Subject: Chip placement machine for our leased lines

We lease complete board assembly lines to small contract manufacturers. We need an SMT pick and place machine of our own, 200 a year, at a works cost of about €60,000. Our customers run two shifts with changing operators and several jobs a day, so feeders get knocked about and boards change often.

While a board is being filled it should place 9,000 chips an hour on a well-ordered job, within 0.05 mm, in halls at 18 to 28 °C. Parts run from 1.6 x 0.8 mm chips to 10 x 10 mm and 6 mm high, up to 30 g. They come in tape to IEC 60286-3. We want room for at least sixty 8 mm reels, loaded from front and back. Each machine ships with twelve feeders for 8 mm tape, one for 24 mm and one for 44 mm.

Boards measure 60 x 60 to 400 x 320 mm, 0.8 to 3 mm thick, with 4 mm left free along two edges. They travel left to right at 900 mm above the floor, against a fixed rear rail, with the IPC-SMEMA-9851 handshake to the neighbouring machines.

It may take 1.7 m of line and 2.5 m of depth with feeders in on both sides (reel carts aside), stand 2.3 m high, and weigh 2,000 kg as shipped. Supplies are three-phase, anywhere from 200 to 480 V, and air at 5 bar. It may draw 1.4 kW.

Operators work on both sides and need a screen and an emergency stop at each. Nobody may be able to reach moving parts while it runs.

You build special machines in small series, so please plan for that: no single tool above €15,000, and no hand scraping or other fitting that only one man can do.

## Design

**How many parts a trip must carry**

The rate sets the layout. A fixed head over a moving board loses at once: a 400 x 320 board sweeps 800 x 640 mm, and every start shakes parts that sit only in paste. So the board stands still and a head travels. Two beams with two heads would be quick, but they double the dearest axes, and €60,000 doesn't invite that. I try one beam first.

The longest trip, from the front pick line to the board's rear edge, is about 600 mm. At 1.5 m/s and 12.5 m/s² it takes 0.6/1.5 + 1.5/12.5 = 0.52 s. A 30 mm hop takes 0.10 s, and a nozzle's dip about 0.09 s. With six nozzles, the trip out and back, 0.15 s at the camera, two gang picks and six placements come to 2.6 s, or 8,300 parts an hour: too few. With twelve it is 1.04 + 0.15 + 0.6 + 2.3 = 4.1 s, or 10,500. One beam with twelve nozzles it is.

Gang picking needs matching pitches. Feeder slots are 21 mm apart and nozzles 10.5 mm, in two rows of six, so three nozzles drop on three neighbouring slots at once. A 10 mm part turns within a 14.1 mm circle, so large parts use every other nozzle.

**Carrying the beam**

The beam with its head weighs about 40 kg, so 12.5 m/s² takes 500 N. A 20 mm ball screw with 20 mm lead would turn at 4,500 rpm for 1.5 m/s, while one 1.2 m long starts to whirl near 1,800. I use linear motors. Driving one end only would put 500 N x 0.6 m = 300 N m on two guide blocks 180 mm apart, so each end gets an ironless motor and its own 1 µm scale. Together they give 330 N lasting and 1,000 N peak. At the required 4.8 s cycle the load averages 500 x √(1.7/4.8) = 300 N. With the work towards one end of the beam, the nearer motor's share comes close to its own 165 N, so its heating is still to be tested. In X, the 10 kg head needs 125 N; its motor gives 120 N lasting and 300 N peak, and is loaded only part of the time.

The beam is a 90 x 140 mm 6063 extrusion with two cells and a recess for the X magnets. Its second moment for sag is about 10 million mm⁴, so the head bends it by 98 x 1,060³/(48 x 70,000 x 10⁷) = 3.5 µm. Rail seats, shoulder and ends are milled in one set-up, so the lower rail is pushed against an edge. The upper one has no edge and is set parallel with a dial gauge that rides on the lower rail's blocks.

If 10 K warms the beam alone, it grows 0.25 mm. Bolted rigidly at both ends, it would force the guides apart. The left end therefore hangs on a 2 mm stainless leaf, stiff in Y and Z but about 500 N/mm in X by estimate, which leaves some 125 N.

Two sand-cast iron frames, 390 mm high, carry the Y rails. They stand on a base welded from 15 to 25 mm plate. A cast bed 1.4 x 1.7 m would need a large pattern that breaks the tool limit. The base is an H in plan, which leaves a 940 mm bay at front and back for the feeders. Its deck is ground after welding and stress relief, and each frame drops on two dowels, one in a slot.

With the drives dead, the beam carries 40 x 1.5²/2 = 45 J into two 25 J buffers, and the head 10 x 2²/2 = 20 J into one. With the head at the far left, the nearer beam buffer may take up to 27 J, slightly over its rating. The beam's four buffers must therefore give way to ones rated above 27 J before release; the model still has the 25 J ones.

**Twelve spindles at 10.5 mm**

Each nozzle has its own tubular Z motor, 10 mm wide. Twelve rotation motors 20 mm square won't fit, so one servo turns each row through a toothed belt. The price is that six nozzles always turn together.

The moving parts of one spindle weigh about 29 g. A return spring of 0.053 N/mm, compressed 20 mm, lifts with 1.06 N; nozzle assembly and a 30 g part weigh 0.58 N, so a power cut leaves the nozzle up. At full stroke the spring pushes back with 2.7 N, within the motor's 4 N.

Vacuum enters the hollow shaft through a cross hole in a chamber between two seals. From 1 mm above rest to 30 mm below, the hole stays 0.9 mm clear of both seal seats. A 6 mm pad at 0.8 bar holds 28.3 mm² x 0.08 = 2.26 N. A 30 g part at 100 m/s² would need 3.3 N, so heavy parts must be lifted at 30 m/s², which takes 1.2 N. Spindle block, air block and manifolds are milled from 6061 plate and cross-drilled in jigs.

**Boards and tape at one height**

The tape bed lies 100 mm above an 800 mm seat: 900, the same as the boards, so picking and placing use nearly the same stroke.

A feeder hooks its toe into the nose bar's groove and drops its 4.9 mm keel into 5 mm comb slots and onto a 4 mm pin; a spring-steel latch grips a bar at the front. An operator can do this blind, and then plugs in its lead. At 2,400 narrow frames a year a die casting is tempting, but the tool limit rules it out. They are laser-cut from aluminium plate, then milled on both sides; the two wider kinds are milled outright. Five of the narrow feeders have a split lid and no tail chute, but all have one lane.

Each conveyor rail has a 3.2 mm urethane belt, which ends 3.8 mm from the rail, inside the free edge. Flanges on its end pulleys would reach 5 mm from the rail, 0.3 mm below the board, and parts under it could catch there. These pulleys are therefore crowned by 0.1 mm and end 4 mm from the rail. Clamps pull the board down and a pneumatic table raises magnetic pins under it. The front rail moves on two lead screws linked by a belt; a single screw would let a 1,530 mm rail rack. The stepper and screw give 170 N, far more than ball bushings need for a rail of some 6 kg.

**Cables, covers and order of work**

Nine cables and hoses lie side by side in a chain over the right frame; seven go on through a second chain to the head. A tapped transformer makes 200 V from any of the supplies. Covers are bent sheet, and the two hoods are vacuum-formed polycarbonate. Open, their gas springs give about 26 N m against 18 of weight; shut, about 17 against about 20, as compressed gas pushes a quarter harder. They should stay down, but that is to be tested.

Left bare, each table would have a gap of about 100 mm beside each end slot, and 38 mm between its edge and the bay's wall, where a hand could come up from the open bay behind the guard and the rear blank. A 4 mm steel plate on each side bar leaves 14 mm on either hand, 156 mm from the nearest the head comes; ISO 13857 allows slots up to 20 mm from 120 mm away. At the rear table the beam comes nearer than the head: its back edge stops 58 mm behind the plates and 22 mm above them, so about 62 mm from the gap beside the wall. Only 8 mm is allowed there, and 14 mm is too wide. A steel ledge on the bay's wall and a bent plate on the deck's corner close the way up from below to 3 mm.

The base is fitted with its electrics first, then conveyor, cameras, tables, gantry, head, covers and feeders. The head is built and tested on a bench and hangs on four screws and two dowels, so it can be swapped whole.

**What holds and what doesn't**

- Rate: to be tested; the calculation gives 10,500 an hour. There is one belt section, so the next board can't wait inside.
- Accuracy of 0.05 mm over 18 to 28 °C: to be tested.
- Parts: size met, as 10 mm parts sit on nozzles 21 mm apart and 6 mm ones travel 12 mm above their like on a 3 mm board; 30 g met with the pad nozzle and gentle lifting.
- Reels: met, 70 slots, once the blank over the rear table is taken off. At front slot 35 the leftmost nozzle of each row stops 1.65 mm short; the other ten reach it.
- Feeders shipped: met, fourteen, with sprockets at the 4 mm pitch of IEC 60286-3. Empty tape isn't cut, and film hoppers are emptied by hand.
- Two shifts: not shown. At 9,000 parts an hour each spindle makes 24,000 strokes in 16 hours, so its return spring must be worked out for fatigue, and its seals run for as long as they should last. How feeders stand knocks: to be tested. At a change of board a motor sets the width, once the pins are taken out by hand.
- Boards: length, width and thickness met. A 400 mm board stops from 167 mm left of the middle to 233 right, and every nozzle reaches 358 either way. The rails open from 50 to 360 mm, and the clamps take 0.3 to 4 mm. Clamping the shortest boards: to be tested, as a 60 mm board stops beyond both clamp cylinders. Free edges: met on top, where the clamps cover 3 mm, missed underneath for parts over 5 mm high. Beyond 4 mm from the rail the end pulleys' stud heads stay 6.5 mm below the board, but the lowered stopper only 5 mm, and a 6 mm part on the underside would strike it. Before release the stopper must sit 2 mm lower; it then clears such a part by 1 mm and still rises 3 mm, as high as the thickest board. The model still has it at 5 mm. Whether the narrow belt keeps its track on crowned pulleys: to be tested. Height, direction, rear rail and handshake sockets: met.
- Space: met, 1,530 of 1,700 mm along the line, 2,240 of 2,500 deep with feeders on both sides, 2,017 of 2,300 to the top of the signal tower.
- Mass: met by estimate, 1,760 of 2,000 kg.
- Supply voltage: met, by taps from 200 to 480 V. Air: to be tested, as filter and regulator leave the cylinders a little under their rated 5 bar. Power: to be tested. The 24 V loads and the pump take about 1.2 kW, which leaves little for the linear motors: 0.2 kW, transformer losses included. Both must be worked out from the makers' data.
- Screen and stop on each side: met. The stop brakes the beam from full speed in 45 mm at 1,000 N with the head in the middle, and in about 54 mm with it at the far left, where one motor's 500 N sets the pace.
- No reach to moving parts: missed as shipped, and no machine is released before it is met. Eighteen front slots stand open until they hold feeders or dummies, and the 400 x 114 mm board openings still need tunnels. Even with every slot filled, a gap of about 33 mm stays open between the feeders and the guard over them, enough for a flat hand. Feeders and dummies must close it, eighteen dummies must ship with the machine, and an empty slot on a table in use must stop the drives through the safety relay, at the price of a halt at each feeder change. At the rear table a finger through the 14 mm gap beside the bay's wall still reaches the beam, so from 880 mm above the floor upward the plates there must come within 8 mm of the wall. How a slot is sensed, how the gap is closed round the cover film that runs through it, and how long the tunnels must be when the 1.7 m leaves 85 mm past each rail end, has to be worked out. The model still has the gap above the feeders and the 14 mm ones at the rear wall, and lacks the tunnels, dummies and slot sensing.
- Cost: not costed; the parts list has to be priced against €60,000. One beam, one rotation motor a row, the welded base and sheet covers serve it.
- Volume and tools: the beam's die, the frame pattern and the hood tool suit 200 a year; not costed, and none may be ordered above €15,000. No scraping: met, as seats are milled or ground and the upper X rail is set by gauge.

No axis has a holding brake or a transit lock, so beam and head must be blocked before the machine is trucked.

design.py (build123d, millimetres) builds the pieces and their assembly, and ends with product, the parts list, where each made piece names the folder of its shop programs. Its other words: bodies: what moves as one, the first standing still; joins: how the copies of a body hold; joints: a tree, each at 0 in the pose drawn; stops: copies that meet at the end of a range; loops: pins that close a linkage; couples: gears, screws, belts and cables; springs: their two ends; cables: drawn only; order: each copy with the way it comes from, and how far; show: about six seconds of the product at work; yearly: how many are made in a year; spec: the ratings, loads, sizes and flows of such a product; drives: what moves each axis; tools: tool points with their payload. Part 1 of 6:

FILE: design.py
"""Single-beam SMT placement machine with a twelve-nozzle head and two feeder tables.

X runs with the boards, Y from table 2 to table 1, Z up from the floor. The far side is the near side turned half round.
"""
import functools
import itertools
import math
from collections import defaultdict

from build123d import *


# ---- Standard parts
PITCH = {2: 0.4, 2.5: 0.45, 3: 0.5, 4: 0.7, 5: 0.8, 6: 1, 8: 1.25, 10: 1.5, 12: 1.75, 20: 2.5, 22: 1.5}  # ISO 261: coarse, but M22 fine
CLEAR = {2: 2.4, 2.5: 2.9, 3: 3.4, 4: 4.5, 5: 5.5, 6: 6.6, 8: 9, 10: 11, 12: 13.5}  # ISO 273 medium
CAP_HEAD = {2: (3.8, 1.5), 2.5: (4.5, 2), 3: (5.5, 2.5), 4: (7, 3), 5: (8.5, 4), 6: (10, 5), 8: (13, 6), 12: (18, 10)}  # ISO 4762: head, key
SINK_D = {3: 6.5, 4: 8, 5: 10, 6: 11, 8: 15}  # DIN 974
EDGE_BREAK = 0.3  # on cut edges that a hand meets
# ---- Base: an H in plan, welded from plate
BAY_X, BASE_X, BASE_Y, CORE_Y = 470, 708, 828, 290
FLOOR_Z, DECK_Z = 106, 730
FLOOR_T, FLOOR_CORNER_R, WALL_T, END_T = 20, 2, 15, 15
DECK_T = 24.6  # 25 mm plate, ground on top when the base is welded
DECK_CORE_Y = 345
PILLAR_X = (BAY_X + BASE_X) / 2
FOOT_Y = (-560, 0, 560)
WALL_WINDOWS = ((-770, -640), (-540, -340), (-230, 230), (340, 540), (640, 770))
WINDOW_Z = (160, 630)
CORE_WINDOW_X, CORE_WINDOW_Z = 400, (146, 620)
RISER_X, RISER_Y, RISER_D = 535, (-700, -250, 250, 700), 70  # cable ways through the deck
STATION_WAY_X, STATION_WAY_Y, STATION_WAY_D = 90, 235, 25
BACK_SCREWS = ((-247, 133), (0, 133), (134, 133), (-430, 660), (0, 660), (430, 660))
BLANK_X, BLANK_Z, BLANK_D = 173, 174, 42
LINER_SCREWS = ((-800, 130), (-800, 665), (-315, 665))
CART_GUIDE_Y, CART_BOLT_Z = -590, (170, 435)
BAY_RAIL_Z, BAY_RAIL_SCREW_Y = 851, (-720, -530)
SIDE_SCREW_Y, SIDE_SCREW_Z = (30, 800), (130, 665)
PILLAR_SCREWS = ((-75, 714), (108, 112))
# ---- Gantry
BOARD_Z = 900  # transport height
HEAD_AT, BEAM_Y, BEAM_Z = (-240, -20), 90, 1075
X_RANGE, Y_RANGE = (-175, 625), (-450, 450)
FRAME_X, FRAME_T, FRAME_Y, FRAME_H, FRAME_WEB = 590, 90, 780, 390, 22
FRAME_LEG, FRAME_ARCH_Z, CAST_STOCK = (300, 620), 255, 4
FRAME_BOLT_X, FRAME_BOLT_Y, FRAME_DOWEL_Y = 55, (-520, -360, 360, 520), 440
FRAME_SEAT_Z, FIXTURE_Z = 245, (70, 200)
RAIL_PITCH, Y_RAIL_MID, Y_RAIL_HOLES, X_RAIL_HOLES = 60, 120, 21, 17
GUIDE_25 = {"width": 23, "high": 22, "screw": 6, "sink": 9, "top": 40, "block": (84, 48), "holes": 35}  # ISO 12090-1 size 25
GUIDE_15 = {"width": 15, "high": 15, "screw": 4, "sink": 5.5, "top": 28, "block": (61, 34), "holes": 26}  # ISO 12090-1 size 15
TRACK_SCREW_X, TRACK_H, SCALE_Z = 73, 46, -42
BUFFER_Z, BUFFER_L, OVERRUN, STRIKE_Y, STOP_BLOCK_L, STOP_SCREW_Y = -70, 25, 3, 120, 67, (-22, -37)
BEAM_W, BEAM_H, BEAM_X, BEAM_RECESS, X_RAIL_Z = 90, 140, 530, (14, 36), 50
BEAM_BOLTS = (36, 61)
END_PLATE_T, END_PLATE_Y, Y_BLOCK_Y = 20, 150, 90
COIL_Z, COIL_SCREW_Y = DECK_Z + FRAME_H + TRACK_H / 2 - BEAM_Z, (-130, -70, 70, 130)
X_MAGNET_SCREW_Z, X_TROUGH_SCREW_X, X_TROUGH_Y = 25, (-440, 440), 50
RAIL_SHOULDER, SHOULDER_W = 2, 12  # the edge that a rail is pushed against
LEAF_T, LEAF_GAP, LEAF_SCREW_Y, LEAF_SCREW_Z = 2, 10, 140, (-30, 45)
BEAM_ENDS = (LEAF_T + LEAF_GAP - BEAM_X, BEAM_X)
CHAIN_H, CHAIN_WALL, CHAIN_FLOOR, CHAIN_END_L, CHAIN_SCREWS = 16, 8, 2, 50, 30
Y_CHAIN_W, Y_CHAIN_AT, X_CHAIN_W, X_CHAIN_Y, LANE_PITCH = 76, (631, 150), 60, 144, 8
X_BLOCK_X, X_BUFFER_Y, X_BUFFER_Z = 50, 81, 41
Y_TROUGH_Z, Y_ARM_Z, CABLE_ARM_T, BEAM_BOND_Y = 1185, 215, 3, -58
# ---- Head: about the middle of the nozzles, heights over the board
NOZZLE_PITCH, ROW_Y = 10.5, 10.5
Z_RANGE = (-1, 30)  # from stop to stop: parts are carried and turned at 0, and the tape's bed lies at 27
TIP_Z, NECK_Z, HOLDER_Z, CLIP_Z = 27, (32.5, 35), (36, 52), 40
AIR_BLOCK_X, AIR_BLOCK_Y, AIR_BLOCK_Z, PORT_Z, SEAL_SEAT = 38, 19, (56, 96), 62, 3
SPINDLE_BLOCK_Y, SPINDLE_BLOCK_Z, WING_X = 20, (96, 118), (46, 70)
RETAINER_T, PULLEY_Z, PULLEY_R, THETA_BELT_T, BEARING_W = 3, (122, 129), 3.65, 0.6, 3
IDLER_Y, IDLER_R, THETA_X, THETA_Y, BRIDGE_H, THETA_EAR = 18.5, 3.75, -58, 21.5, 16, 14.5
BALL_CAGE_Z, BALL_ROW_X, PILOT_L, HOLDER_GRIP, DRIVE_SLOT = (PULLEY_Z[1], 138), 1.8, 4, 6, (2.5, 1.5)
COUPLING_Z, SHELF_Z, Z_MOTOR_H, Z_MOTOR_SCREWS, Z_MOTOR_PILOT = (186, 201), (194, 204), 80, (10, 19), (8, 2)
Z_MOTOR_BUSH = (5.06, 4)  # bore, length
BLOW_VALVE_Z = 240
MANIFOLD_X, MANIFOLD_T, GALLERY_Z, MANIFOLD_SCREWS = 41, 10, (77, 85), (36, (102, 112))
VALVE_Z, VALVE_PORT_Z, VALVE_SCREW_Z, VALVE_PLUG_H = (70, 113), 73.5, (94, 107), 7
HEAD_PLATE_X, HEAD_PLATE_Y, HEAD_PLATE_TOP = 85, (60, 70), 400
CARRIAGE_X, CARRIAGE_T, HEAD_BOLTS = (-87, 117), 12, (78, 40)
AXIS_Z = BEAM_Z - BOARD_Z
CAMERA_X, CAMERA_SCREW_Z = 101, 160
HEAD_COVER_X, HEAD_COVER_Y, HEAD_COVER_Z, COVER_POST_AT, COVER_POST_AF = 87.5, 61.5, 225, (47, 285), 12
HEAD_BOARD, HEAD_BOARD_Z, BOARD_T, BOARD_INSET, STANDOFF_L = (140, 90), 348, 1.6, 5, 8
DRIVER_SCREWS, X_ARM_Z, HEAD_BOND_AT = (77, (360, 390)), (300, 335), (60, 275)
# ---- Conveyor and stations
CONVEYOR_X, FIXED_RAIL_Y, RAIL_T, RAIL_Z = 765, 180, 10, (-78, 2)
PCB, PCB_AT, BOARD_WIDTHS = (330, 250), -560, (50, 360)
MOVING_RAIL_Y = FIXED_RAIL_Y - PCB[1] - 0.5
END_PULLEY_X, END_PULLEY_R, BELT_T, BELT_Y = 750, 11, 1, (-3.8, -0.6)
BELT_MOTOR_AT, BELT_MOTOR_SINK, DRIVE_PULLEY_R, SNUB_X, SNUB_R = (-480, -55), 6, 10, 22, 8
LEDGE_SCREWS = (5, 340)  # count, pitch
CLAMP_X, CLAMP_T, CLAMP_NOSE, CLAMP_STROKE, CLAMP_CYLINDER_AT = 220, 6, 1.8, 5, (130, -22)
CLAMP_Z = RAIL_Z[1] + CLAMP_STROKE
STAND_X, STAND_T, STAND_FOOT_X, STAND_SCREW_Z = 360, 15, 63, -55
SHAFT_X, SHAFT_Z, SUPPORT_Y, LEAD = 26, 60, -232, 4
NEMA_17, NEMA_PILOT = 31, 22.5  # holes for the NEMA 17 face
WIDTH_PULLEY_R = 12
SLIDER_BUSHING_OUT, WIDTH_HOME_GAP = 11.5, 0.4  # the gap that is left when the bushing meets the screw support
RAIL_FLARE, FLARE_ANGLE, FLARE_Z, WIDTH_HOME_AT = 2, 15, -2, (6, 41)
LIFT_Z, LIFT_T, LIFT_BORE, LIFT_STROKE, LIFT_POST_X = 55, 10, 32, 25, 170
STOPPER_X, STOPPER_Z, STOPPER_STROKE, BOARD_SENSOR_X = 236, -50, 10, (-600, 205, 600)
STATION_Y, CHANGER_X, REJECT_X, STATION_H, STATION_T, TRAY_T = 300, -170, 170, 165, 4, 1
RACK_H, RACK_WEB, NEST_DEPTH, KEYHOLE_L = 14.5, 1.8, 0.5, 9
# ---- Feeder tables and feeders
SLOTS, SLOT_PITCH, SLOT_W, FEEDER_Y, SEAT_Z = 35, 21, 5, -400, 800
BEARER_Y, BEARER_W, BEARER_H, BEARER_BOLT_X = (-770, -480), 50, 35, 505
TABLE_X, TABLE_Y, TABLE_T, TABLE_BOLT_X = 430, (-900, -352), 15, 388
TABLE_Z = DECK_Z + BEARER_H + TABLE_T
COMB_X, COMB_Y, COMB_SCREW_X, TABLE_PIN_Y = 400, (-885, -605, -535), (-388, -10.5, 388), -800
STOP_BAR_Y, STOP_BAR_SCREW_X = -362, (-300, 0, 300)
COMB_DOWEL_X = SLOT_PITCH / 2
DUCT_H = 112
SIDE_BAR_W, SIDE_BAR_H, SIDE_BAR_SCREW_Y, FLOAT_SENSOR_Y = 25, 50, (-850, -620), -555
APRON_Z, APRON_T, APRON_SCREW_X = (727, 780), 10, (-400, -147, 147, 400)
CLAMP_BAR_AT, CLAMP_BAR_D, HOLDER_W = (-923, 757), 12, 10
CLAMP_ROD_D, SLEEVE_PLAY = 8, 0.1
BAR_HOLDER_X = [s * (2.5 + 3 * k) * SLOT_PITCH for s in (-1, 1) for k in range(6)]
CARRIER_SCREW_X, CARRIER_SCREW_Z, CARRIER_T, SOCKET_Z = (-325, -205, -142, 142, 205, 325), 735, 4, 711
GUARD_Y, GUARD_Z, GUARD_SCREW_X, GUARD_BAR_SCREW_Z, GUARD_BAR_T = -690, (935, 1005), (-400, -138, 138, 400), (1005, 1050), 5
SLOT_STRIP_X, SLOT_STRIP_H = 372, 24
END_GUARD_W, END_GUARD_T, END_GUARD_Y, END_GUARD_SCREW_Y = 73, 4, -688, (-674, -664)
BAY_LEDGE_AT, CORNER_PLATE_AT = (-600, 772), (480, -394)  # y and z; x and y of its screws' middle
BAY_COVER_X, BAY_COVER_Z, BAY_COVER_SCREW_Z, TABLE_LEAD_AT = 455, 1062, 1044, (-790, 815)
NARROW, DOUBLE, TRIPLE = 20, 36, 62
FEEDERS = {**{slot: NARROW for slot in (*range(3, 10), *range(13, 18))}, 10: TRIPLE, 18: DOUBLE}
TWIN_TAPE_SLOTS = range(5, 10)  # these have no chute at the tail
FEEDER_NAME = {NARROW: "Narrow", DOUBLE: "Medium", TRIPLE: "Wide"}
TAPE_Z, KEEL_H, SPROCKET_AT, SPROCKET_R = 100, 8, (-14, 80.9), 19.1  # 30 pins at the 4 mm pitch of IEC 60286-3
PICK_Y = FEEDER_Y + SPROCKET_AT[0]  # parts are picked over the sprocket's top pin
FEED_DRIVE_SCREWS, FEED_DRIVE_TOP, ROLLER_AT = ((-102, 54), (-102, 79)), 87, (-338, 110)
NOSE_Y, BED_KNEE_Y, BED_FALL, TRACK_STOCK = 20, -24, 1, 0.5  # the bed falls so many degrees behind its knee
GUIDE_Z, GUIDE_Y, GUIDE_FLANGE, GUIDE_PIVOT, GUIDE_OPENS = TAPE_Z + 0.2, (-168, -3), 9, (-162, 95), 4
GUIDE_SPRING_Y, GUIDE_SPRING_Z, SPRING_POST_D = -45, (51, 82), 3
LID_AT, LID_ANGLE, LID_L, LID_T, GUIDE_T = (-568, 90), 27, 96, 0.8, 0.5
LEAD_Y, LEAD_Z, LEAD_GROOVE, KEYPAD_Y, KEYPAD_LEAD_X = -575, 58, (10, 4.6), -520, 3
TAIL_AT, TAIL_R = (-686, 2), 25
LATCH_SCREW_Y, HOOK_SLOPE, HOOK_RAMP = (-545, -537), 12, 35
TAPE_W, TAPE_WAY_W = {NARROW: 8, DOUBLE: 24, TRIPLE: 44}, 16  # IEC 60286-3
POCKET_GROOVE = {NARROW: 3, DOUBLE: 7.5, TRIPLE: 7.5}  # for the pockets of embossed tape to IEC 60286-3
TAPE_WAYS = (((-642, 10.5), 3, 292), ((-202, 54), 30, 112))  # start, angle, length
HOPPER_Z, NIP_AT, PEEL_WALL, PEEL_SCREWS = (38, 76), (-395, 66), 8, ((-411, 46), (-392, 46))
TOE_Y, TOE_H = 33, 8
# ---- Electrics and air: width, length between the ears, height; and where they stand
DRIVE_PANEL_X, DRIVE_PANEL_Y, DRIVE_PANEL_H, DRIVE_PANEL_T = 365, -40, 450, 4
EAR_T, EAR_L = 3, 20
PANEL_UNITS = {"Servo amplifier": ((55, 150, 150), [(-320, 335), (-250, 335), (-180, 335)]), "Stepper driver": ((70, 140, 60), [(-90, 335)]),
               "Power supply": ((110, 170, 65), [(270, 335)]), "Mains filter": ((70, 120, 70), [(-310, 115)]), "Circuit breaker": ((54, 90, 75), [(-215, 115)]),
               "Contactor": ((45, 80, 85), [(-140, 115), (-85, 115), (120, 115)]), "Safety relay": ((45, 100, 110), [(-20, 115)]),
               "Secondary breaker": ((54, 90, 75), [(50, 115)]), "Fuse block": ((50, 80, 60), [(178, 335)]),
               "Motor supply": ((115, 160, 85), [(275, 115)]), "Motor fuse block": ((50, 80, 60), [(180, 115)])}
FLOOR_UNITS = {"Transformer": ((300, 200, 260), (-235, 135)), "Controller rack": ((340, 200, 300), (180, 135)),
               "Vacuum pump": ((150, 300, 200), (-590, -250)), "Air unit": ((120, 200, 260), (590, -400)), "Dump valve": ((50, 80, 150), (535, -195))}
EARTH_STUDS, PANEL_EARTH_AT = ((-560, 300), (-400, -120)), (-345, 222)
EARTH_BAR, EARTH_BAR_AT = (20, 100, 15), (650, -100)
IO_BOARD, IO_BOARD_AT = (140, 90), (70, 335)
IO_SOCKETS = {"Link": (-50, 36), "Entry sensor": (-20, 36), "Stop sensor": (-8, 36), "Exit sensor": (4, 36), "Lift switch": (16, 36), "Stopper switch": (28, 36), "Far float": (40, 36), "Near float": (52, 36),
              "24 V": (-50, -36), "Far lamp": (-20, -36), "Near lamp": (-8, -36), "Tower": (7, -36), "Cylinder valves": (22, -36), "Hour meter": (35, -36), "Pressure switch": (48, -36),
              "Width home": (-33, 36), "Stop monitor": (58, -18)}
# ---- Covers
COVER_X, COVER_Y, ROOF_Z = 710, 903, 1430
SKIN_T, PANEL_T, CHEEK_T = 1.5, 2, 3
PANEL_Z = (92, 729)
CHIN_Z, CHIN_Y, LIP_Y = 778, 836, 800
NOTCH_X, NOTCH_Z, SHOULDER_X = 457, 1074, 393
ARC_R, ARC_Y, ARC_ANGLE, CREASE_R = 880, 400, 33.5, 12
POST_Y, TUBE_W, TUBE_H, TUBE_T = 330, 50, 25, 4
TAPPED_T, ROOF_RIB_W = 4, 64  # sheet that takes an M4 thread
POST_X = BASE_X - TUBE_H / 2
POST_FOOT_T, POST_SCREW_Z = 6, (800, 1100, 1370)
ROOF_SCREW_X, SHOULDER_SCREW_X, LIP_SCREW_X = (450, 650), (450, 650), (520, 650)
STOP_AT, KEYS_AT, SELECTOR_AT = (466, 1187), (597, 1176), (597, 1134)
CONSOLE_SCREW_X, CONSOLE_SCREW_Z = (406, 676), 1254
BOND_X, BOND_ANGLE, MONITOR_WAY_ANGLE = 420, 20, 31
GAUGE_X, GAUGES = -39, ((636, 44), (500, 38), (376, 38), (257, 38))
READOUT_AT, COUNTER_AT = (52, 634), (54, 596)
SWITCH_AT, SWITCH_D = (72, 444), 46
SWITCH_SCREWS = ((-83, 498), (83, 498), (72, 480), (72, 408))
INLET_Z, MAINS_D, AIR_INLET_Z, LINE_SOCKET_X, LINE_SOCKET_Z = 220, 11, 300, 40, 560
VENT_Y, VENT_Z = 440, 500
LOWER_BOND_AT, UPPER_BOND_AT, INLET_BOND_Z = (120, 250), (-250, 790), 380  # earth studs
# ---- Hoods
HOOD_X, HOOD_T, HOOD_Z, HOOD_CREASE_R = 388, 4, 1078, 25
HOOD_BANDS, HOOD_RISE, RIM_X, RIM_R = (150, 224, 327), 7, 372, 24
BAND_R = (16, 12)
BAND_W = math.sqrt(sum(BAND_R) ** 2 - (sum(BAND_R) - HOOD_RISE) ** 2)
HINGE_X, HINGE_Y, HINGE_Z, HINGE_LEAF = 187, 357.5, 1434, 16.5
HOOD_END_Y, HOOD_OPENS = 360, 55
HOOD_SCREW_X, HOOD_SCREW_Z, HANDLE_X = (-359, -213, 213, 359), 1092, 84
ARM_X, ARM_T = (275, 367.5), 5
STRUT_X, STRUT_LOW, STRUT_HIGH, STRUT_TUBE = 378, (-865, 1115), (-612, 1366), 300
STRUT_L = math.dist(STRUT_LOW, STRUT_HIGH)
REST_Y, HOOD_SWITCH_AT = -885, (-879, 1200)
# ---- Monitors, tower and lamps
MONITOR_AT, MONITOR_W, MONITOR_H, MONITOR_D = (578, -880, 1318), 360, 292, 45
SCREEN_W, SCREEN_Z = 224, (60, 255)
SEAM_Y, SEAM_Z = 17, (56, 94, 243, 281)
PEDESTAL_X, PEDESTAL_W, PEDESTAL_Y = 557, 156, -876
MONITOR_LEAD_Y = 27
LOUVRE, LOUVRE_X, LOUVRE_TOP, LOUVRE_PITCH = (78, 16, 6), 88, 262, 33
MONITOR_SCREWS = ((-169, 265), (169, 192), (-169, 30), (169, 30))
POLE_AT, POLE_D, POLE_L, POLE_WALL = (-591, -180), 18, 325, 3
LAMP_AT = (-527, -180)
HOOD_STOP_Y = 300


# ======================================================================== Features

S235, DC01, AL, AL_SHEET, STAINLESS = "mild steel S235", "steel DC01", "aluminium 6061-T6", "aluminium 5052-H32", "stainless steel 304"
SPRING_STRIP = "stainless spring steel 301"
CREAM, BLACK, BLACKENED, BRIGHT, ANODISED = "#e4dfcc paint", "#101114 paint", "blackened steel", "aluminium", "black anodised aluminium"
WAY = {"+X": Vector(1, 0, 0), "-X": Vector(-1, 0, 0), "+Y": Vector(0, 1, 0), "-Y": Vector(0, -1, 0), "+Z": Vector(0, 0, 1), "-Z": Vector(0, 0, -1)}
SKETCH = {"X": Plane.YZ, "Y": Plane.XZ, "Z": Plane.XY}
CUT = Mode.SUBTRACT
PIECES = {}  # what each piece is
FEATURES = {}  # each piece's blank, pockets and holes, for the machines
_features = []


def _registered(name, entry):
    PIECES[name] = entry

    def register(build):
        @functools.cache
        @functools.wraps(build)
        def make():
            _features.clear()
            part = build()
            FEATURES[name] = list(_features)
            threads = [f["thread"] for f in _features if "thread" in f]
            if threads and ("bought" in entry or "threads" in entry):
                entry["threads"] = threads
            return part
        make.piece = name
        return make
    return register


def made(name, material, finish, **words):
    return _registered(name, {"folder": name.lower().replace(" ", "_"), "material": material, "finish": finish, **words})


def bought(name, what, finish=None, grams=None, **words):
    return _registered(name, {"bought": what, **({"finish": finish, "grams": grams} if finish else {}), **words})


def both(half):
    return -half, half


def about(middle, width):
    return middle - width / 2, middle + width / 2


def row(count, pitch, middle=0):
    return [middle + (i - (count - 1) / 2) * pitch for i in range(count)]


def grid(*values):
    return list(itertools.product(*(v if isinstance(v, (tuple, list)) else [v] for v in values)))


def polar(radius, degrees, centre=(0, 0)):
    return centre[0] + radius * math.cos(math.radians(degrees)), centre[1] + radius * math.sin(math.radians(degrees))


def rect(u, v, radius=0):
    return [(u[0], v[0], radius), (u[1], v[0], radius), (u[1], v[1], radius), (u[0], v[1], radius)]


def mirrored(half):
    """A symmetric outline from its right half."""
    return [*half, *((-p[0], *p[1:]) for p in reversed(half))]


def hexagon(flats):
    return [polar(flats / math.sqrt(3), a) for a in range(0, 360, 60)]


def rounded(corners):
    """For each corner (u, v) its point; for each (u, v, radius) the start, middle and end of its arc."""
    spots, runs = [Vector(p[0], p[1]) for p in corners], []
    for i, spot in enumerate(spots):
        radius = corners[i][2] if len(corners[i]) > 2 else 0
        a, b = (spots[i - 1] - spot).normalized(), (spots[(i + 1) % len(spots)] - spot).normalized()
        half = math.radians(a.get_angle(b)) / 2
        leg = radius and radius / math.tan(half)
        runs.append([spot + a * leg, spot + (a + b).normalized() * radius * (1 / math.sin(half) - 1), spot + b * leg] if radius else [spot])
    return runs


def outline(corners):
    """The sketch through corners (u, v) or (u, v, radius)."""
    runs = rounded(corners)
    edges = []
    for before, run in zip(runs[-1:] + runs, runs):
        if (run[0] - before[-1]).length > 1e-6:
            edges.append(Edge.make_line(before[-1], run[0]))
        if len(run) == 3:
            edges.append(Edge.make_three_point_arc(*run))
    return Face(Wire(edges))


def _turn(line, i):
    a, b = (Vector(q[0] - p[0], q[1] - p[1]).normalized() for p, q in (line[max(i - 1, 0):][:2], line[min(i, len(line) - 2):][:2]))
    return a, b, math.copysign(1, a.cross(b).Z)


def beside(line, distance):
    """An open line with rounded corners, moved to its left."""
    moved = []
    for i, p in enumerate(line):
        a, b, left = _turn(line, i)
        step = Vector(-a.Y - b.Y, a.X + b.X) * (distance / (1 + a.dot(b)))
        moved.append((p[0] + step.X, p[1] + step.Y, max(p[2] - left * distance, 0) if len(p) > 2 and p[2] else 0))
    return moved


def bent(line, thickness):
    """Section of a sheet that lies left of the line. Corners without a radius are bent at one thickness inside."""
    line = [p if len(p) > 2 or i in (0, len(line) - 1) else (*p, thickness * (2 if _turn(line, i)[2] > 0 else 1)) for i, p in enumerate(line)]
    return line + beside(line, thickness)[::-1]


def prism(axis, span, corners, mode=Mode.ADD):
    """Extrudes a sketch along an axis. Its corners are (y, z) for X, (x, z) for Y and (x, y) for Z."""
    sketch = corners if isinstance(corners, Face) else outline(corners)
    extrude(Location(WAY["+" + axis] * min(span)) * SKETCH[axis].location * sketch, amount=abs(span[1] - span[0]), dir=WAY["+" + axis], mode=mode)
    _features.append({"kind": "prism", "axis": axis, "span": sorted(span), "sketch": sketch})


def block(x, y, z, mode=Mode.ADD):
    prism("Z", z, rect(sorted(x), sorted(y)), mode)


def _way(side):
    return WAY[side] if isinstance(side, str) else Vector(side)


def boss(side, points, d, length, mode=Mode.ADD):
    """Cylinders that stand on the points toward that side; with a negative length they go into the piece."""
    with Locations(*(Plane(p, z_dir=_way(side) * math.copysign(1, length)) for p in points)):
        Cylinder(d / 2, abs(length), align=(Align.CENTER, Align.CENTER, Align.MIN), mode=mode)


def turned(profile, mode=Mode.ADD):
    """Revolves a sketch of (radius, z) corners about Z."""
    revolve(Plane.XZ * outline(profile), Axis.Z, mode=mode)
    _features.append({"kind": "turned", "profile": profile})


def pierced(side, points, d, depth):
    """Plain openings in sheet and in bought parts."""
    boss(side, points, d, -depth, CUT)


def _cone(side, points, d):
    with Locations(*(Plane(p, z_dir=-_way(side)) for p in points)):
        Cone(d / 2, d / 8, 3 * d / 8, align=(Align.CENTER, Align.CENTER, Align.MIN), mode=CUT)


def drilled(side, points, d, depth, **words):
    """Holes that enter the face on that side at the points."""
    pierced(side, points, d, depth)
    if "cone" in words:
        _cone(side, points, words["cone"])
    _features.extend({"kind": "hole", "side": side, "at": tuple(p), "d": d, "depth": depth, **words} for p in points)


def reamed(side, points, d, depth, lead=0.3):
    drilled(side, points, d, depth, ream=True, cone=d + 2 * lead)


def countersunk(side, points, size, depth):
    drilled(side, points, CLEAR[size], depth, cone=2.24 * size)


def counterbored(side, points, size, depth, sink):
    drilled(side, points, CLEAR[size], depth)
    drilled(side, points, SINK_D[size], sink, flat=True)


def _thread(male, size, start, end):
    return {"male": male, "d": size, "pitch": PITCH[size], "from": list(start), "to": list(end)}


def tapped(side, points, size, depth):
    """Thread to that depth; the core hole runs three pitches further."""
    core, deep = math.floor((size - PITCH[size]) * 10 + 0.51) / 10, depth + 3 * PITCH[size]
    pierced(side, points, size, depth)
    pierced(side, points, core, deep)
    _features.extend({"kind": "hole", "side": side, "at": tuple(p), "d": core, "depth": deep, "tap": size, "tap_depth": depth,
                      "thread": _thread(False, size, p, Vector(p) - _way(side) * depth)} for p in points)


def stud(side, point, size, length):
    boss(side, [point], size, length)
    _features.append({"kind": "stud", "thread": _thread(True, size, point, Vector(point) + WAY[side] * length)})


def pocket(side, x, y, z, radius=0):
    """A milled pocket, slot or step, open toward that side."""
    spans = {"X": sorted(x), "Y": sorted(y), "Z": sorted(z)}
    prism(side[1], spans[side[1]], rect(*(s for a, s in spans.items() if a != side[1]), radius), CUT)
    _features[-1].update(kind="pocket", side=side, box=list(spans.values()), radius=radius)


def groove(x, start, angle, length, width):
    """A milled groove with round ends in the +X face, from start (y, z) at that angle."""
    r, end = width / 2, polar(length, angle, start)
    prism("X", x, [(*polar(r * math.sqrt(2), angle + turn, at), r) for at, turn in ((start, 135), (start, 225), (end, 315), (end, 45))], CUT)
    _features[-1].update(kind="groove", side="+X", ends=[(x[0], *start), (x[0], *end)], radius=r)


def dowel_slot(side, point, along, width, depth):
    """The milled slot that takes the second dowel of a pair."""
    axis, floor, ahead = side[1], Vector(point) - WAY[side] * depth, WAY[along] * width / 4
    spans = {a: about(v, width * (1.5 if a == along[1] else 1)) for a, v in zip("XYZ", point)}
    prism(axis, [p.dot(WAY["+" + axis]) for p in (Vector(point), floor)], rect(*(s for a, s in spans.items() if a != axis), width / 2), CUT)
    _features[-1].update(kind="groove", side=side, ends=[tuple(floor - ahead), tuple(floor + ahead)], radius=width / 2)


def rim(side, span, line, reach):
    """Mills the piece's edge from that side: what lies within reach to the left of the open line is taken away."""
    prism(side[1], span, line + beside(line, reach)[::-1], CUT)
    _features[-1].update(kind="rim", side=side, line=line, reach=reach)


def break_edges(sheet, holes=False):
    """Chamfers outline and windows on both faces, and the holes if they lie open. They are dressed so at the bench, before coating."""
    _features.append({"kind": "as cut", "part": sheet})
    faces_at = defaultdict(list)
    for face in sheet.faces():
        for edge in face.edges():
            faces_at[edge].append(face)
    skins, sharp = list(sheet.faces().sort_by(SortBy.AREA)[-2:]), []
    for skin in skins:
        for edge in skin.edges():
            one, other = faces_at[edge]
            if one.normal_at(edge @ 0.5).dot(other.normal_at(edge @ 0.5)) > 0.999:
                skins += [face for face in (one, other) if face not in skins]
            elif holes or not edge.is_closed:
                sharp.append(edge)
    chamfer(sharp, EDGE_BREAK)


def belt_loop(wheels, thickness):
    """Sketch of a belt that runs anticlockwise over wheels (u, v, radius); a negative radius bears on its back."""
    def loop(offset):
        circles, ends = [(Vector(u, v), r + offset - (thickness if r < 0 else 0)) for u, v, r in wheels], []
        for (p, r), (q, s) in zip(circles, circles[1:] + circles[:1]):
            along = (q - p).normalized().rotate(Axis.Z, math.degrees(math.asin((r - s) / (q - p).length)))
            right = Vector(along.Y, -along.X)
            ends.append((p + right * r, q + right * s, along))
        return Wire([e for (a, b, along), (c, _, _) in zip(ends, ends[1:] + ends[:1]) for e in (Edge.make_line(a, b), Edge.make_tangent_arc(b, along, c))])
    return Face(loop(thickness), [loop(0)])


# ======================================================================== Standard parts

@functools.cache
def make_screw(head, size, length):
    r, (head_d, key), tip = size / 2, CAP_HEAD[size], min(0.12 * size, 0.6)
    top = {"Cap": [(r, 0), (head_d / 2, 0), (head_d / 2, 0.9 * size), (0.45 * head_d, size), (0, size)],
           "Button": [(r, 0), (0.95 * size, 0), (0.95 * size, 0.3 * size, 0.35 * size), (0.4 * size, 0.55 * size), (0, 0.55 * size)],
           "Countersunk": [(r, -0.62 * size), (1.12 * size, 0), (0, 0)],
           "Set": [(r, 0), (0, 0)]}[head]
    key = {"Cap": key, "Set": r}.get(head, {3: 2, 4: 2.5, 5: 3, 6: 4, 8: 5}.get(size))
    with BuildPart() as screw:
        turned([(0, -length), (r - tip, -length), (r, tip - length), *top])
        prism("Z", (top[-1][1], top[-1][1] - (0.55 if head == "Cap" else 0.38) * size), hexagon(key), CUT)
    return screw.part


def nut(size, flats, height):
    with BuildPart() as part:
        prism("Z", (0, height), hexagon(flats))
        boss("+Z", [(0, 0, 0)], size, height, CUT)
    return part.part


def ring(bore, outside, width):
    with BuildPart() as part:
        turned(rect((bore / 2, outside / 2), (0, width)))
    return part.part


def dowel(d, length):
    r, c = d / 2, d / 10
    with BuildPart() as part:
        turned([(0, 0), (r - c, 0), (r, c), (r, length - c), (r - c, length), (0, length)])
    return part.part


# ======================================================================== Base

def base_plan(core_y, corner=0):
    return mirrored([(BAY_X, -core_y), (BAY_X, -BASE_Y, corner), (BASE_X, -BASE_Y, corner), (BASE_X, BASE_Y, corner), (BAY_X, BASE_Y, corner), (BAY_X, core_y)])


def turned_round(points):
    """The points, and their twins on the far side."""
    return [*points, *((-x, -y, z) for x, y, z in points)]


@made("Base floor", S235, BLACK)
def make_base_floor():
    with BuildPart() as floor:
        prism("Z", (-FLOOR_T, 0), base_plan(CORE_Y, FLOOR_CORNER_R))
        tapped("+Z", grid(both(PILLAR_X), FOOT_Y, 0), 20, FLOOR_T)
        tapped("+Z", floor_bolts(), 8, FLOOR_T)
        tapped("+Z", [(*at, 0) for at in EARTH_STUDS], 4, 9)
        break_edges(floor.part, holes=True)
    return floor.part


@made("Base deck", S235, BLACK)
def make_base_deck():
    with BuildPart() as deck:
        prism("Z", (-DECK_T, 0), base_plan(DECK_CORE_Y))
        pierced("+Z", grid(both(RISER_X), RISER_Y, 0), RISER_D, DECK_T)
        drilled("+Z", grid(both(STATION_WAY_X), both(STATION_WAY_Y), 0), STATION_WAY_D, DECK_T)
        deck_holes()
    return deck.part


def sleeve_grommet(hole, length):
    r = hole / 2
    with BuildPart() as sleeve:
        turned([(r - 2, 2, 1), (r - 2, -length), (r - 0.5, -length), (r + 0.3, 2 - length), (r + 0.3, 0), (r + 4, 0), (r + 4, 2)])
    return sleeve.part


@bought("Large deck grommet", "rubber sleeve grommet for a 70 mm hole, 28 long", "black rubber", 20, material="rubber")
def make_large_deck_grommet():
    return sleeve_grommet(RISER_D, 28)


@bought("Small deck grommet", "rubber sleeve grommet for a 25 mm hole, 28 long", "black rubber", 7, material="rubber")
def make_small_deck_grommet():
    return sleeve_grommet(STATION_WAY_D, 28)


def long_wall():
    prism("X", both(WALL_T / 2), rect(both(BASE_Y), (FLOOR_Z, DECK_Z - DECK_T)))
    for window in WALL_WINDOWS:
        prism("X", both(WALL_T / 2), rect(window, WINDOW_Z, 30), CUT)


@made("Inner wall", S235, BLACK)
def make_inner_wall():
    with BuildPart() as wall:
        long_wall()
        tapped("-X", [(-WALL_T / 2, s * y, z) for y, z in LINER_SCREWS for s in both(1)], 4, 9)
        tapped("-X", grid(-WALL_T / 2, both(CART_GUIDE_Y), CART_BOLT_Z), 8, WALL_T)
    return wall.part


@made("Outer wall", S235, BLACK)
def make_outer_wall():
    with BuildPart() as wall:
        long_wall()
        tapped("+X", grid(WALL_T / 2, [s * y for y in SIDE_SCREW_Y for s in both(1)], SIDE_SCREW_Z), 4, 10)
    return wall.part


@made("Cross wall", S235, BLACK)
def make_cross_wall():
    with BuildPart() as wall:
        prism("Y", (0, WALL_T), rect(both(BAY_X), (FLOOR_Z, DECK_Z - DECK_T)))
        prism("Y", (0, WALL_T), rect(both(CORE_WINDOW_X), CORE_WINDOW_Z, 30), CUT)
        tapped("-Y", [(x, 0, z) for x, z in BACK_SCREWS], 6, WALL_T)
    return wall.part


@made("Pillar end", S235, BLACK)
def make_pillar_end():
    with BuildPart() as end:
        prism("Y", both(END_T / 2), rect(both(116), (FLOOR_Z - FLOOR_T, DECK_Z)))
        prism("Y", both(END_T / 2), rect((-102, 92), (150, 680), 15), CUT)
        tapped("-Y", [(x, -END_T / 2, z) for x, z in PILLAR_SCREWS], 4, END_T)
        break_edges(end.part)
    return end.part


@bought("Levelling foot", "levelling foot M20 x 130, 100 mm pad, 20 kN", "zinc steel", 1150, material="steel")
def make_levelling_foot():
    with BuildPart() as foot:
        turned([(0, 0), (50, 0), (50, 8), (18, 20), (0, 20)])
        prism("Z", (20, 32), hexagon(24))
        stud("+Z", (0, 0, 32), 20, 98)
    return foot.part


@bought("Foot nut", "ISO4032 M20")
def make_foot_nut():
    return nut(20, 30, 18)


@made("Bay back panel", DC01, "#0d1018 paint")
def make_bay_back_panel():
    with BuildPart() as panel:
        prism("Y", (-PANEL_T, 0), rect(both(455), (FLOOR_Z, 690), 3))
        pierced("+Y", [(x, 0, z) for x, z in BACK_SCREWS], 7.5, PANEL_T)
        pierced("+Y", grid(both(BLANK_X), 0, BLANK_Z), BLANK_D, PANEL_T)
        break_edges(panel.part)
    return panel.part


@bought("Blind grommet", "blind rubber grommet for a 42 mm hole in 2 mm sheet", "#24262a rubber", 9, material="rubber")
def make_blind_grommet():
    r = BLANK_D / 2
    with BuildPart() as grommet:
        turned([(0, 1.5), (r - 3, 1.5), (r - 3, -4), (r, -4), (r + 0.8, -PANEL_T), (r, -PANEL_T), (r, 0), (25, 0), (25, 3, 2), (0, 3)])
    return grommet.part


@bought("Serrated washer", "serrated lock washer DIN 6798 A M6", "zinc steel", 0.4, material="steel")
def make_serrated_washer():
    return ring(6.4, 11, 0.7)


@made("Bay liner", DC01, BLACK)
def make_bay_liner():
    front, rear = BEARER_Y[0] + BEARER_W / 2 + 2, BEARER_Y[1] - BEARER_W / 2 - 2
    top, step, half = DECK_Z - 1, DECK_Z - DECK_T - 2, PANEL_T / 2
    with BuildPart() as liner:
        prism("X", both(half), [(-826, PANEL_Z[0]), (-CORE_Y - 4, PANEL_Z[0]), (-CORE_Y - 4, step), (-DECK_CORE_Y - 2, step), (-DECK_CORE_Y - 2, top), (rear, top),
                                (rear, 880, 10), (-650, 880, 10), (-650, 1068, 5), (-826, 1068, 5), (-826, DECK_Z + 4), (front - BEARER_W - 4, DECK_Z + 4),
                                (front - BEARER_W - 4, DECK_Z + BEARER_H + 2), (front, DECK_Z + BEARER_H + 2), (front, top), (-826, top)])
        pierced("+X", [(half, *TABLE_LEAD_AT)], 20, PANEL_T)
        pierced("+X", [(half, y, z) for y, z in LINER_SCREWS] + grid(half, BAY_RAIL_SCREW_Y, BAY_RAIL_Z) + grid(half, GUARD_Y - 18, GUARD_BAR_SCREW_Z)
                + grid(half, about(BAY_LEDGE_AT[0], 120), BAY_LEDGE_AT[1]), 5, PANEL_T)
        pierced("+X", grid(half, CART_GUIDE_Y, CART_BOLT_Z), 10, PANEL_T)
        break_edges(liner.part)
    return liner.part


@made("Cart guide", S235, BLACK)
def make_cart_guide():
    with BuildPart() as guide:
        block(both(6), both(15), (140, 470))
        break_edges(guide.part)
        drilled("+X", grid(6, 0, CART_BOLT_Z), CLEAR[8], 12)
    return guide.part


@made("Bay rail", S235, "#55585c paint")
def make_bay_rail():
    with BuildPart() as rail:
        prism("Y", (-820, -512), rect(both(6), both(6)))
        tapped("+X", grid(6, BAY_RAIL_SCREW_Y, 0), 4, 12)
    return rail.part


@made("Bay ledge", S235, "#55585c paint")
def make_bay_ledge():
    """Closes the gap between the liner and the table's edge, behind the guard."""
    with BuildPart() as ledge:
        block((-35, 0), both(92), both(6))
        tapped("+X", grid(0, both(60), 0), 4, 12)
    return ledge.part


# ======================================================================== Gantry

def y_frame_casting():
    """The frame as it is cast: parted at its inner face, with stock on that face, on top and under the legs."""
    (inner, outer), low, high = FRAME_LEG, -CAST_STOCK - 1.5, FRAME_H + CAST_STOCK + 1.5
    side = outline(mirrored([(inner, FRAME_ARCH_Z, 40), (inner, low, 3), (outer, low, 3), (outer, FRAME_ARCH_Z, 40), (FRAME_Y, FRAME_ARCH_Z, 10), (FRAME_Y, high, 3)]))
    extrude(Plane.YZ.offset(-CAST_STOCK) * side, amount=FRAME_T + CAST_STOCK, taper=1.2)
    bays = [((inner + 22, outer - 22), (32, FRAME_ARCH_Z))] + [(y, (FRAME_ARCH_Z + 20, FRAME_H - 24)) for y in ((9, inner + 4), (inner + 22, outer - 22), (outer - 4, FRAME_Y - 20))]
    for (y, z), s in itertools.product(bays, both(1)):
        mouth = Plane.YZ.offset(FRAME_T) * outline(rect(sorted(s * v for v in y), z, 16)[::-1])
        bay = Solid.extrude_taper(mouth, (FRAME_WEB - FRAME_T, 0, 0), 2)
        add(bay.fillet(8, bay.edges().group_by(Axis.X)[0]), mode=CUT)


def y_stop_places():
    """Where the faces of the two buffer blocks lie along Y, and the way they look."""
    middle = BEAM_Y + BEAM_W / 2
    return [(middle + end + s * (STRIKE_Y + BUFFER_L + OVERRUN), -s) for end, s in zip(Y_RANGE, both(1))]


def y_frame_seats():
    """Face and heights of the seat of scale and buffers, of the shoulder under the rail, and of the rail's seat."""
    under = BEAM_Z - DECK_Z - GUIDE_25["width"] / 2
    return [(0, (FRAME_SEAT_Z, under - SHOULDER_W)), (-RAIL_SHOULDER, (under - SHOULDER_W - 2, under + 2)), (0, (under, FRAME_H + 8))]


@made("Y frame", "cast iron", BLACK)
def make_y_frame():
    rail_z = BEAM_Z - DECK_Z
    with BuildPart() as frame:
        y_frame_casting()
        block((-CAST_STOCK - 1, FRAME_T + 1), both(FRAME_Y + 1), (0, FRAME_H), Mode.INTERSECT)
        for face, z in y_frame_seats():
            block((-CAST_STOCK - 1, face), both(FRAME_Y + 1), z, CUT)
        drilled("-X", grid(-CAST_STOCK, both(FRAME_DOWEL_Y), FIXTURE_Z), CLEAR[8], FRAME_WEB + CAST_STOCK)  # to bolt it to the mill's table
        tapped("-X", grid(0, row(Y_RAIL_HOLES + 4, RAIL_PITCH), rail_z), 6, 14)
        tapped("-X", grid(0, [s * (y + way * d) for y, way in y_stop_places() for d in STOP_SCREW_Y for s in both(1)], rail_z + BUFFER_Z), 8, 15)
        tapped("+Z", grid(TRACK_SCREW_X, row(13, 2 * RAIL_PITCH), FRAME_H), 6, 16)
        tapped("-Z", grid(FRAME_BOLT_X, FRAME_BOLT_Y, 0), 12, 24)
        reamed("-Z", [(FRAME_BOLT_X, -FRAME_DOWEL_Y, 0)], 10.02, 33, 0.8)
        dowel_slot("-Z", (FRAME_BOLT_X, FRAME_DOWEL_Y, 0), "+Y", 10.04, 20)
    return frame.part


@bought("Frame dowel", "ISO2338 10x40")
def make_frame_dowel():
    return dowel(10, 40)


def rail_section(guide, play=0):
    half, high = guide["width"] / 2 + play, guide["high"]
    return mirrored([(half, 0), (half, 0.35 * high), (0.8 * half, 0.48 * high), (0.8 * half, 0.6 * high - play), (half, 0.73 * high - play), (half, high + play)])


def profile_rail(guide, holes):
    with BuildPart() as rail:
        prism("X", both((holes - 1) * RAIL_PITCH / 2 + 20), rail_section(guide))
        places = grid(row(holes, RAIL_PITCH), 0, guide["high"])
        pierced("+Z", places, CLEAR[guide["screw"]], guide["high"])
        pierced("+Z", places, CAP_HEAD[guide["screw"]][0] + 1, guide["sink"])
    return rail.part


def guide_block(guide):
    (length, width), top = guide["block"], guide["top"]
    with BuildPart() as runner:
        prism("X", both(0.35 * length), rect(both(width / 2), (5, top)))
        prism("X", both(length / 2), rect(both(width / 2 - 0.5), (5, top - 1)))  # end caps and wipers
        prism("X", both(length / 2), rail_section(guide, 0.03), CUT)
        tapped("+Z", grid(both(guide["holes"] / 2), both(guide["holes"] / 2), top), guide["screw"], guide["screw"] + 2.5)
    return runner.part


Y_GUIDE, X_GUIDE = "profile rail guide size 25, 1240 long, two preloaded sealed blocks", "profile rail guide size 15, 1000 long, two preloaded sealed blocks"
Y_MOTOR, X_MOTOR = "ironless linear motor 200 V, 165 N, 500 N peak", "iron-core linear motor 200 V, 120 N, 300 N peak"
SCALE = "optical linear encoder 1 um, 5 V, self-adhesive tape scale with home and limit marks"
SIDE_SCALE = SCALE + ", side-looking head"


@bought("Y rail", Y_GUIDE, "steel", 3980)
def make_y_rail():
    return profile_rail(GUIDE_25, Y_RAIL_HOLES)


@bought("Y block", Y_GUIDE, "steel", 510)
def make_y_block():
    return guide_block(GUIDE_25)


@bought("X rail", X_GUIDE, "steel", 1450)
def make_x_rail():
    return profile_rail(GUIDE_15, X_RAIL_HOLES)


@bought("X block", X_GUIDE, "steel", 180)
def make_x_block():
    return guide_block(GUIDE_15)


@bought("Y magnet track", Y_MOTOR, "nickel", 24000)
def make_y_magnet_track():
    with BuildPart() as track:
        prism("Y", both(620), [(2, 0), (82, 0), (82, TRACK_H), (2, TRACK_H), (2, TRACK_H - 10), (64, TRACK_H - 10), (64, 10), (2, 10)])
        with Locations(*grid(33, row(40, 30), (13, TRACK_H - 13))):
            Box(56, 26, 6)
        pierced("+Z", grid(TRACK_SCREW_X, row(11, 2 * RAIL_PITCH), TRACK_H), 7.5, TRACK_H)
    return track.part


@bought("Y motor coil", Y_MOTOR, "#23252a plastic", 1500)
def make_y_motor_coil():
    with BuildPart() as coil:
        block((0, 36), both(END_PLATE_Y), both(15))
        block((36, 101), both(END_PLATE_Y - 3), both(6.2))
        tapped("-X", grid(0, COIL_SCREW_Y, 0), 6, 14)
    return coil.part


@bought("X magnet track", X_MOTOR, "nickel", 3600)
def make_x_magnet_track():
    with BuildPart() as track:
        block(both(500), (-6, 0), both(30))
        with Locations(*grid(row(41, 24), -8, 0)):
            Box(20, 4, 40)
        pierced("+Y", grid(row(X_RAIL_HOLES, RAIL_PITCH), 0, both(X_MAGNET_SCREW_Z)), 5.3, 6)
    return track.part


@bought("X motor coil", X_MOTOR, "#23252a plastic", 1400)
def make_x_motor_coil():
    with BuildPart() as coil:
        prism("Y", (0, GUIDE_15["top"] + BEAM_RECESS[0] - 10.8), rect(both(80), both(29), 3))
        tapped("-Y", grid(both(50), 0, both(15)), 5, 10)
    return coil.part


def tape_scale(length):
    with BuildPart() as tape:
        block(both(length / 2), both(5), (0, 0.4))
    return tape.part


@bought("Y scale", SCALE, "gold", 30)
def make_y_scale():
    return tape_scale(1200)


@bought("X scale", SIDE_SCALE, "gold", 22)
def make_x_scale():
    return tape_scale(900)


def read_head(side, window):
    with BuildPart() as head:
        prism("Z", (0, 38.8), rect(both(18), both(7), 2))
        pierced(side, [window], 8, 0.3)
        tapped("-Z", grid(both(10), 0, 0), 3, 9)
    return head.part


@bought("Read head", SCALE, "black plastic", 45)
def make_read_head():
    return read_head("+Z", (0, 0, 38.8))


@bought("Side read head", SIDE_SCALE, "black plastic", 45)
def make_side_read_head():  # its window looks down on the tape
    return read_head("+Y", (0, 7, 33.5))


@made("Buffer block", S235, BLACKENED)
def make_buffer_block():
    with BuildPart() as stop:
        prism("X", (-STOP_BLOCK_L, 0), rect((-45, 0), both(15)))
        drilled("+X", grid(0, STOP_SCREW_Y, 0), CLEAR[8], STOP_BLOCK_L)
        tapped("+Y", [(-50, 0, 0)], 8, 12)
    return stop.part

@bought("Buffer", "urethane buffer 30 x 25 on an M8 stud, 25 J", "#b5722a rubber", 35)
def make_buffer():
    with BuildPart() as buffer:
        turned([(0, 0), (15, 0), (15, BUFFER_L, 2), (0, BUFFER_L)])
        stud("-Z", (0, 0, 0), 8, 10)
    return buffer.part


def beam_section(stock=0):
    """Outside and the two cells of the extrusion, as (y, z); stock lies on the rail seats."""
    half, (deep, gap) = BEAM_H / 2, BEAM_RECESS
    under = stock - X_RAIL_Z - GUIDE_15["width"] / 2
    outside = [(-RAIL_SHOULDER, -half), (BEAM_W, -half, 2), (BEAM_W, half, 2), (-stock, half), (-stock, gap), (deep, gap, 2), (deep, -gap, 2), (-stock, -gap),
               (-stock, under), (-RAIL_SHOULDER, under)]
    cell = [(deep + 8, 3, 4), (BEAM_W - 6, 3, 4), (BEAM_W - 6, half - 24, 4), (BEAM_W - 24, half - 6, 4), (deep + 8, half - 6, 4)]
    return outside, [cell, [(y, -z, r) for y, z, r in cell]]


@made("Beam", "aluminium 6063-T6", BRIGHT)
def make_beam():
    outside, cells = beam_section()
    with BuildPart() as beam:
        prism("X", BEAM_ENDS, outside)
        for cell in cells:
            prism("X", BEAM_ENDS, cell, CUT)
        tapped("-Y", grid(row(X_RAIL_HOLES, RAIL_PITCH), 0, both(X_RAIL_Z)), 4, 12)
        tapped("-Y", grid(row(X_RAIL_HOLES, RAIL_PITCH), BEAM_RECESS[0], both(X_MAGNET_SCREW_Z)), 4, 8)
        tapped("+Z", grid(X_TROUGH_SCREW_X, X_TROUGH_Y, BEAM_H / 2), 4, 6)
        tapped("+Z", grid(0, about(X_CHAIN_Y - BEAM_Y, CHAIN_SCREWS), BEAM_H / 2), 4, 12)
        for side, x in zip(("-X", "+X"), BEAM_ENDS):
            tapped(side, grid(x, about(BEAM_W / 2, 2 * BEAM_BOLTS[0]), both(BEAM_BOLTS[1])), 8, 20)
    return beam.part


def y_block_screws(x):
    return grid(x, [y + d for y in both(Y_BLOCK_Y) for d in both(GUIDE_25["holes"] / 2)], both(GUIDE_25["holes"] / 2))


def leaf_screws(x):
    return grid(x, both(LEAF_SCREW_Y), LEAF_SCREW_Z)


@made("Beam leaf", STAINLESS, "stainless steel")
def make_beam_leaf():
    """Carries the beam's left end: stiff in Y and Z, about 500 N/mm in X, so that 10 K of warming loads the guides with only 130 N."""
    with BuildPart() as leaf:
        prism("X", (0, LEAF_T), mirrored([(BEAM_W / 2 + 3, -BEAM_H / 2 - 3, 3), (BEAM_W / 2 + 3, -54, 5), (END_PLATE_Y, -54, 3),
                                          (END_PLATE_Y, 61, 3), (BEAM_W / 2 + 3, 61, 5), (BEAM_W / 2 + 3, BEAM_H / 2 + 3, 3)]))
        pierced("-X", grid(0, both(BEAM_BOLTS[0]), both(BEAM_BOLTS[1])), CLEAR[8], LEAF_T)
        pierced("-X", leaf_screws(0) + grid(0, about(Y_BLOCK_Y, 20), SCALE_Z), 7, LEAF_T)
        pierced("-X", y_block_screws(0), 12, LEAF_T)  # the end plate's screws and its buffer pass through
        pierced("-X", [(0, X_BUFFER_Y, X_BUFFER_Z)], 32, LEAF_T)
    return leaf.part


@made("Leaf spacer", AL, BRIGHT)
def make_leaf_spacer():
    with BuildPart() as spacer:
        block((-LEAF_GAP, 0), both(10), (LEAF_SCREW_Z[0] - 10, LEAF_SCREW_Z[1] + 10))
        drilled("+X", grid(0, 0, LEAF_SCREW_Z), CLEAR[6], LEAF_GAP)
    return spacer.part


@made("Beam end plate", AL, BRIGHT)
def make_beam_end_plate():
    with BuildPart() as plate:
        prism("X", (0, END_PLATE_T), mirrored([(STRIKE_Y, BUFFER_Z - 16, 2), (STRIKE_Y, BUFFER_Z + 22, 8), (END_PLATE_Y, BUFFER_Z + 22, 4), (END_PLATE_Y, 87, 4)]))
        counterbored("+X", grid(END_PLATE_T, both(BEAM_BOLTS[0]), both(BEAM_BOLTS[1])), 8, END_PLATE_T, 8.5)
        counterbored("-X", y_block_screws(0) + grid(0, COIL_SCREW_Y, COIL_Z), 6, END_PLATE_T, 7)
        counterbored("-X", grid(0, about(Y_BLOCK_Y, 20), SCALE_Z), 3, END_PLATE_T, 7)
        tapped("-X", grid(0, both(X_BUFFER_Y), X_BUFFER_Z), 8, END_PLATE_T)
        tapped("-X", grid(0, (BEAM_BOND_Y, *both(18)), 79), 4, 11)
        tapped("-X", leaf_screws(0), 6, END_PLATE_T)
    return plate.part


@made("X cable trough", AL_SHEET, BRIGHT)
def make_x_cable_trough():
    with BuildPart() as trough:
        prism("X", both(490), bent([(-37, 16), (-37, 0), (53, 0), (53, 16)], SKIN_T))
        pierced("-Z", grid(X_TROUGH_SCREW_X, 0, 0) + grid(0, about(X_CHAIN_Y - BEAM_Y - X_TROUGH_Y, CHAIN_SCREWS), 0), 5, SKIN_T)
    return trough.part


@made("Y cable trough", DC01, "zinc steel")
def make_y_cable_trough():
    middle = Y_CHAIN_AT[0] - POST_X + TUBE_H / 2
    with BuildPart() as trough:
        prism("Y", both(400), bent([(2 * middle, 18), (2 * middle, 0), (0, 0), (0, 32)], PANEL_T))
        pierced("+X", grid(0, both(POST_Y), 22), 5.5, PANEL_T)
        pierced("-Z", grid(about(middle, CHAIN_SCREWS), Y_CHAIN_AT[1], 0), CLEAR[4], PANEL_T)
    return trough.part


@made("Y cable arm", AL_SHEET, BRIGHT)
def make_y_cable_arm():
    with BuildPart() as arm:
        prism("Y", both(36), bent([(148, Y_ARM_Z), (-CABLE_ARM_T, Y_ARM_Z), (-CABLE_ARM_T, 72)], CABLE_ARM_T))
        pierced("+X", grid(0, both(18), 79), CLEAR[4], CABLE_ARM_T)
        pierced("+Z", grid(about(Y_CHAIN_AT[0] - BEAM_X, CHAIN_SCREWS), 0, Y_ARM_Z), CLEAR[4], CABLE_ARM_T)
    return arm.part


def chain_end(inside):
    """The end link of a cable chain that runs along X."""
    with BuildPart() as link:
        prism("Y", both(inside / 2 + CHAIN_WALL), rect(both(CHAIN_END_L / 2), (0, CHAIN_H), 3))
        block(both(CHAIN_END_L), both(inside / 2), (CHAIN_FLOOR, CHAIN_H - CHAIN_FLOOR), CUT)
        block(both(12), both(inside / 2), (CHAIN_FLOOR, CHAIN_H), CUT)
        pierced("-Z", grid(0, both(CHAIN_SCREWS / 2), 0), CLEAR[4], CHAIN_FLOOR)
    return link.part


@bought("Y chain end", "polyamide cable chain 76 x 12 inside, R50, 700 long, with two end links", "black plastic", 40, material="PA6")
def make_y_chain_end():
    return chain_end(Y_CHAIN_W)


@bought("X chain end", "polyamide cable chain 60 x 12 inside, R44, 570 long, with two end links", "black plastic", 35, material="PA6")
def make_x_chain_end():
    return chain_end(X_CHAIN_W)


# ======================================================================== Head

def nozzles(z):
    return grid(row(6, NOZZLE_PITCH), both(ROW_Y), z)


def idlers(z):
    return grid(row(6, NOZZLE_PITCH, -NOZZLE_PITCH / 2), -IDLER_Y, z)


def return_idler(z):
    return [(3 * NOZZLE_PITCH, -THETA_Y, z)]


def x_block_screws(y):
    holes = both(GUIDE_15["holes"] / 2)
    return grid([x + d for x in both(X_BLOCK_X) for d in holes], y, [z + d for z in both(X_RAIL_Z) for d in holes])


@made("Carriage plate", AL, BRIGHT)
def make_carriage_plate():
    with BuildPart() as plate:
        prism("Y", (0, CARRIAGE_T), rect(CARRIAGE_X, (-70, 87), 4))
        counterbored("-Y", x_block_screws(0), 4, CARRIAGE_T, 5)
        counterbored("-Y", grid(both(50), 0, both(15)), 5, CARRIAGE_T, 6)
        counterbored("-Y", grid(both(10), 0, BEAM_H / 2 + 8.2), 3, CARRIAGE_T, 6)
        counterbored("+Y", grid(about(CAMERA_X, 20), CARRIAGE_T, CAMERA_SCREW_Z - AXIS_Z), 3, CARRIAGE_T, 6)
        tapped("-Y", grid(both(HEAD_BOLTS[0]), 0, both(HEAD_BOLTS[1])), 5, CARRIAGE_T)
        reamed("-Y", grid(both(HEAD_BOLTS[0]), 0, 0), 3.98, CARRIAGE_T)
    return plate.part


def frame_screws(y):
    """Through the head plate: into the spindle block's arms, and into the motor shelf."""
    return grid(both(63), y, about(sum(SPINDLE_BLOCK_Z) / 2, 10)), grid(row(3, 30), y, sum(SHELF_Z) / 2)


def frame_dowels(y):
    """They bring the motor shelf in line with the spindle block."""
    return grid(both(52), y, sum(SPINDLE_BLOCK_Z) / 2), grid(both(18), y, sum(SHELF_Z) / 2)


def board_holes(size):
    return grid(both(size[0] / 2 - BOARD_INSET), both(size[1] / 2 - BOARD_INSET))
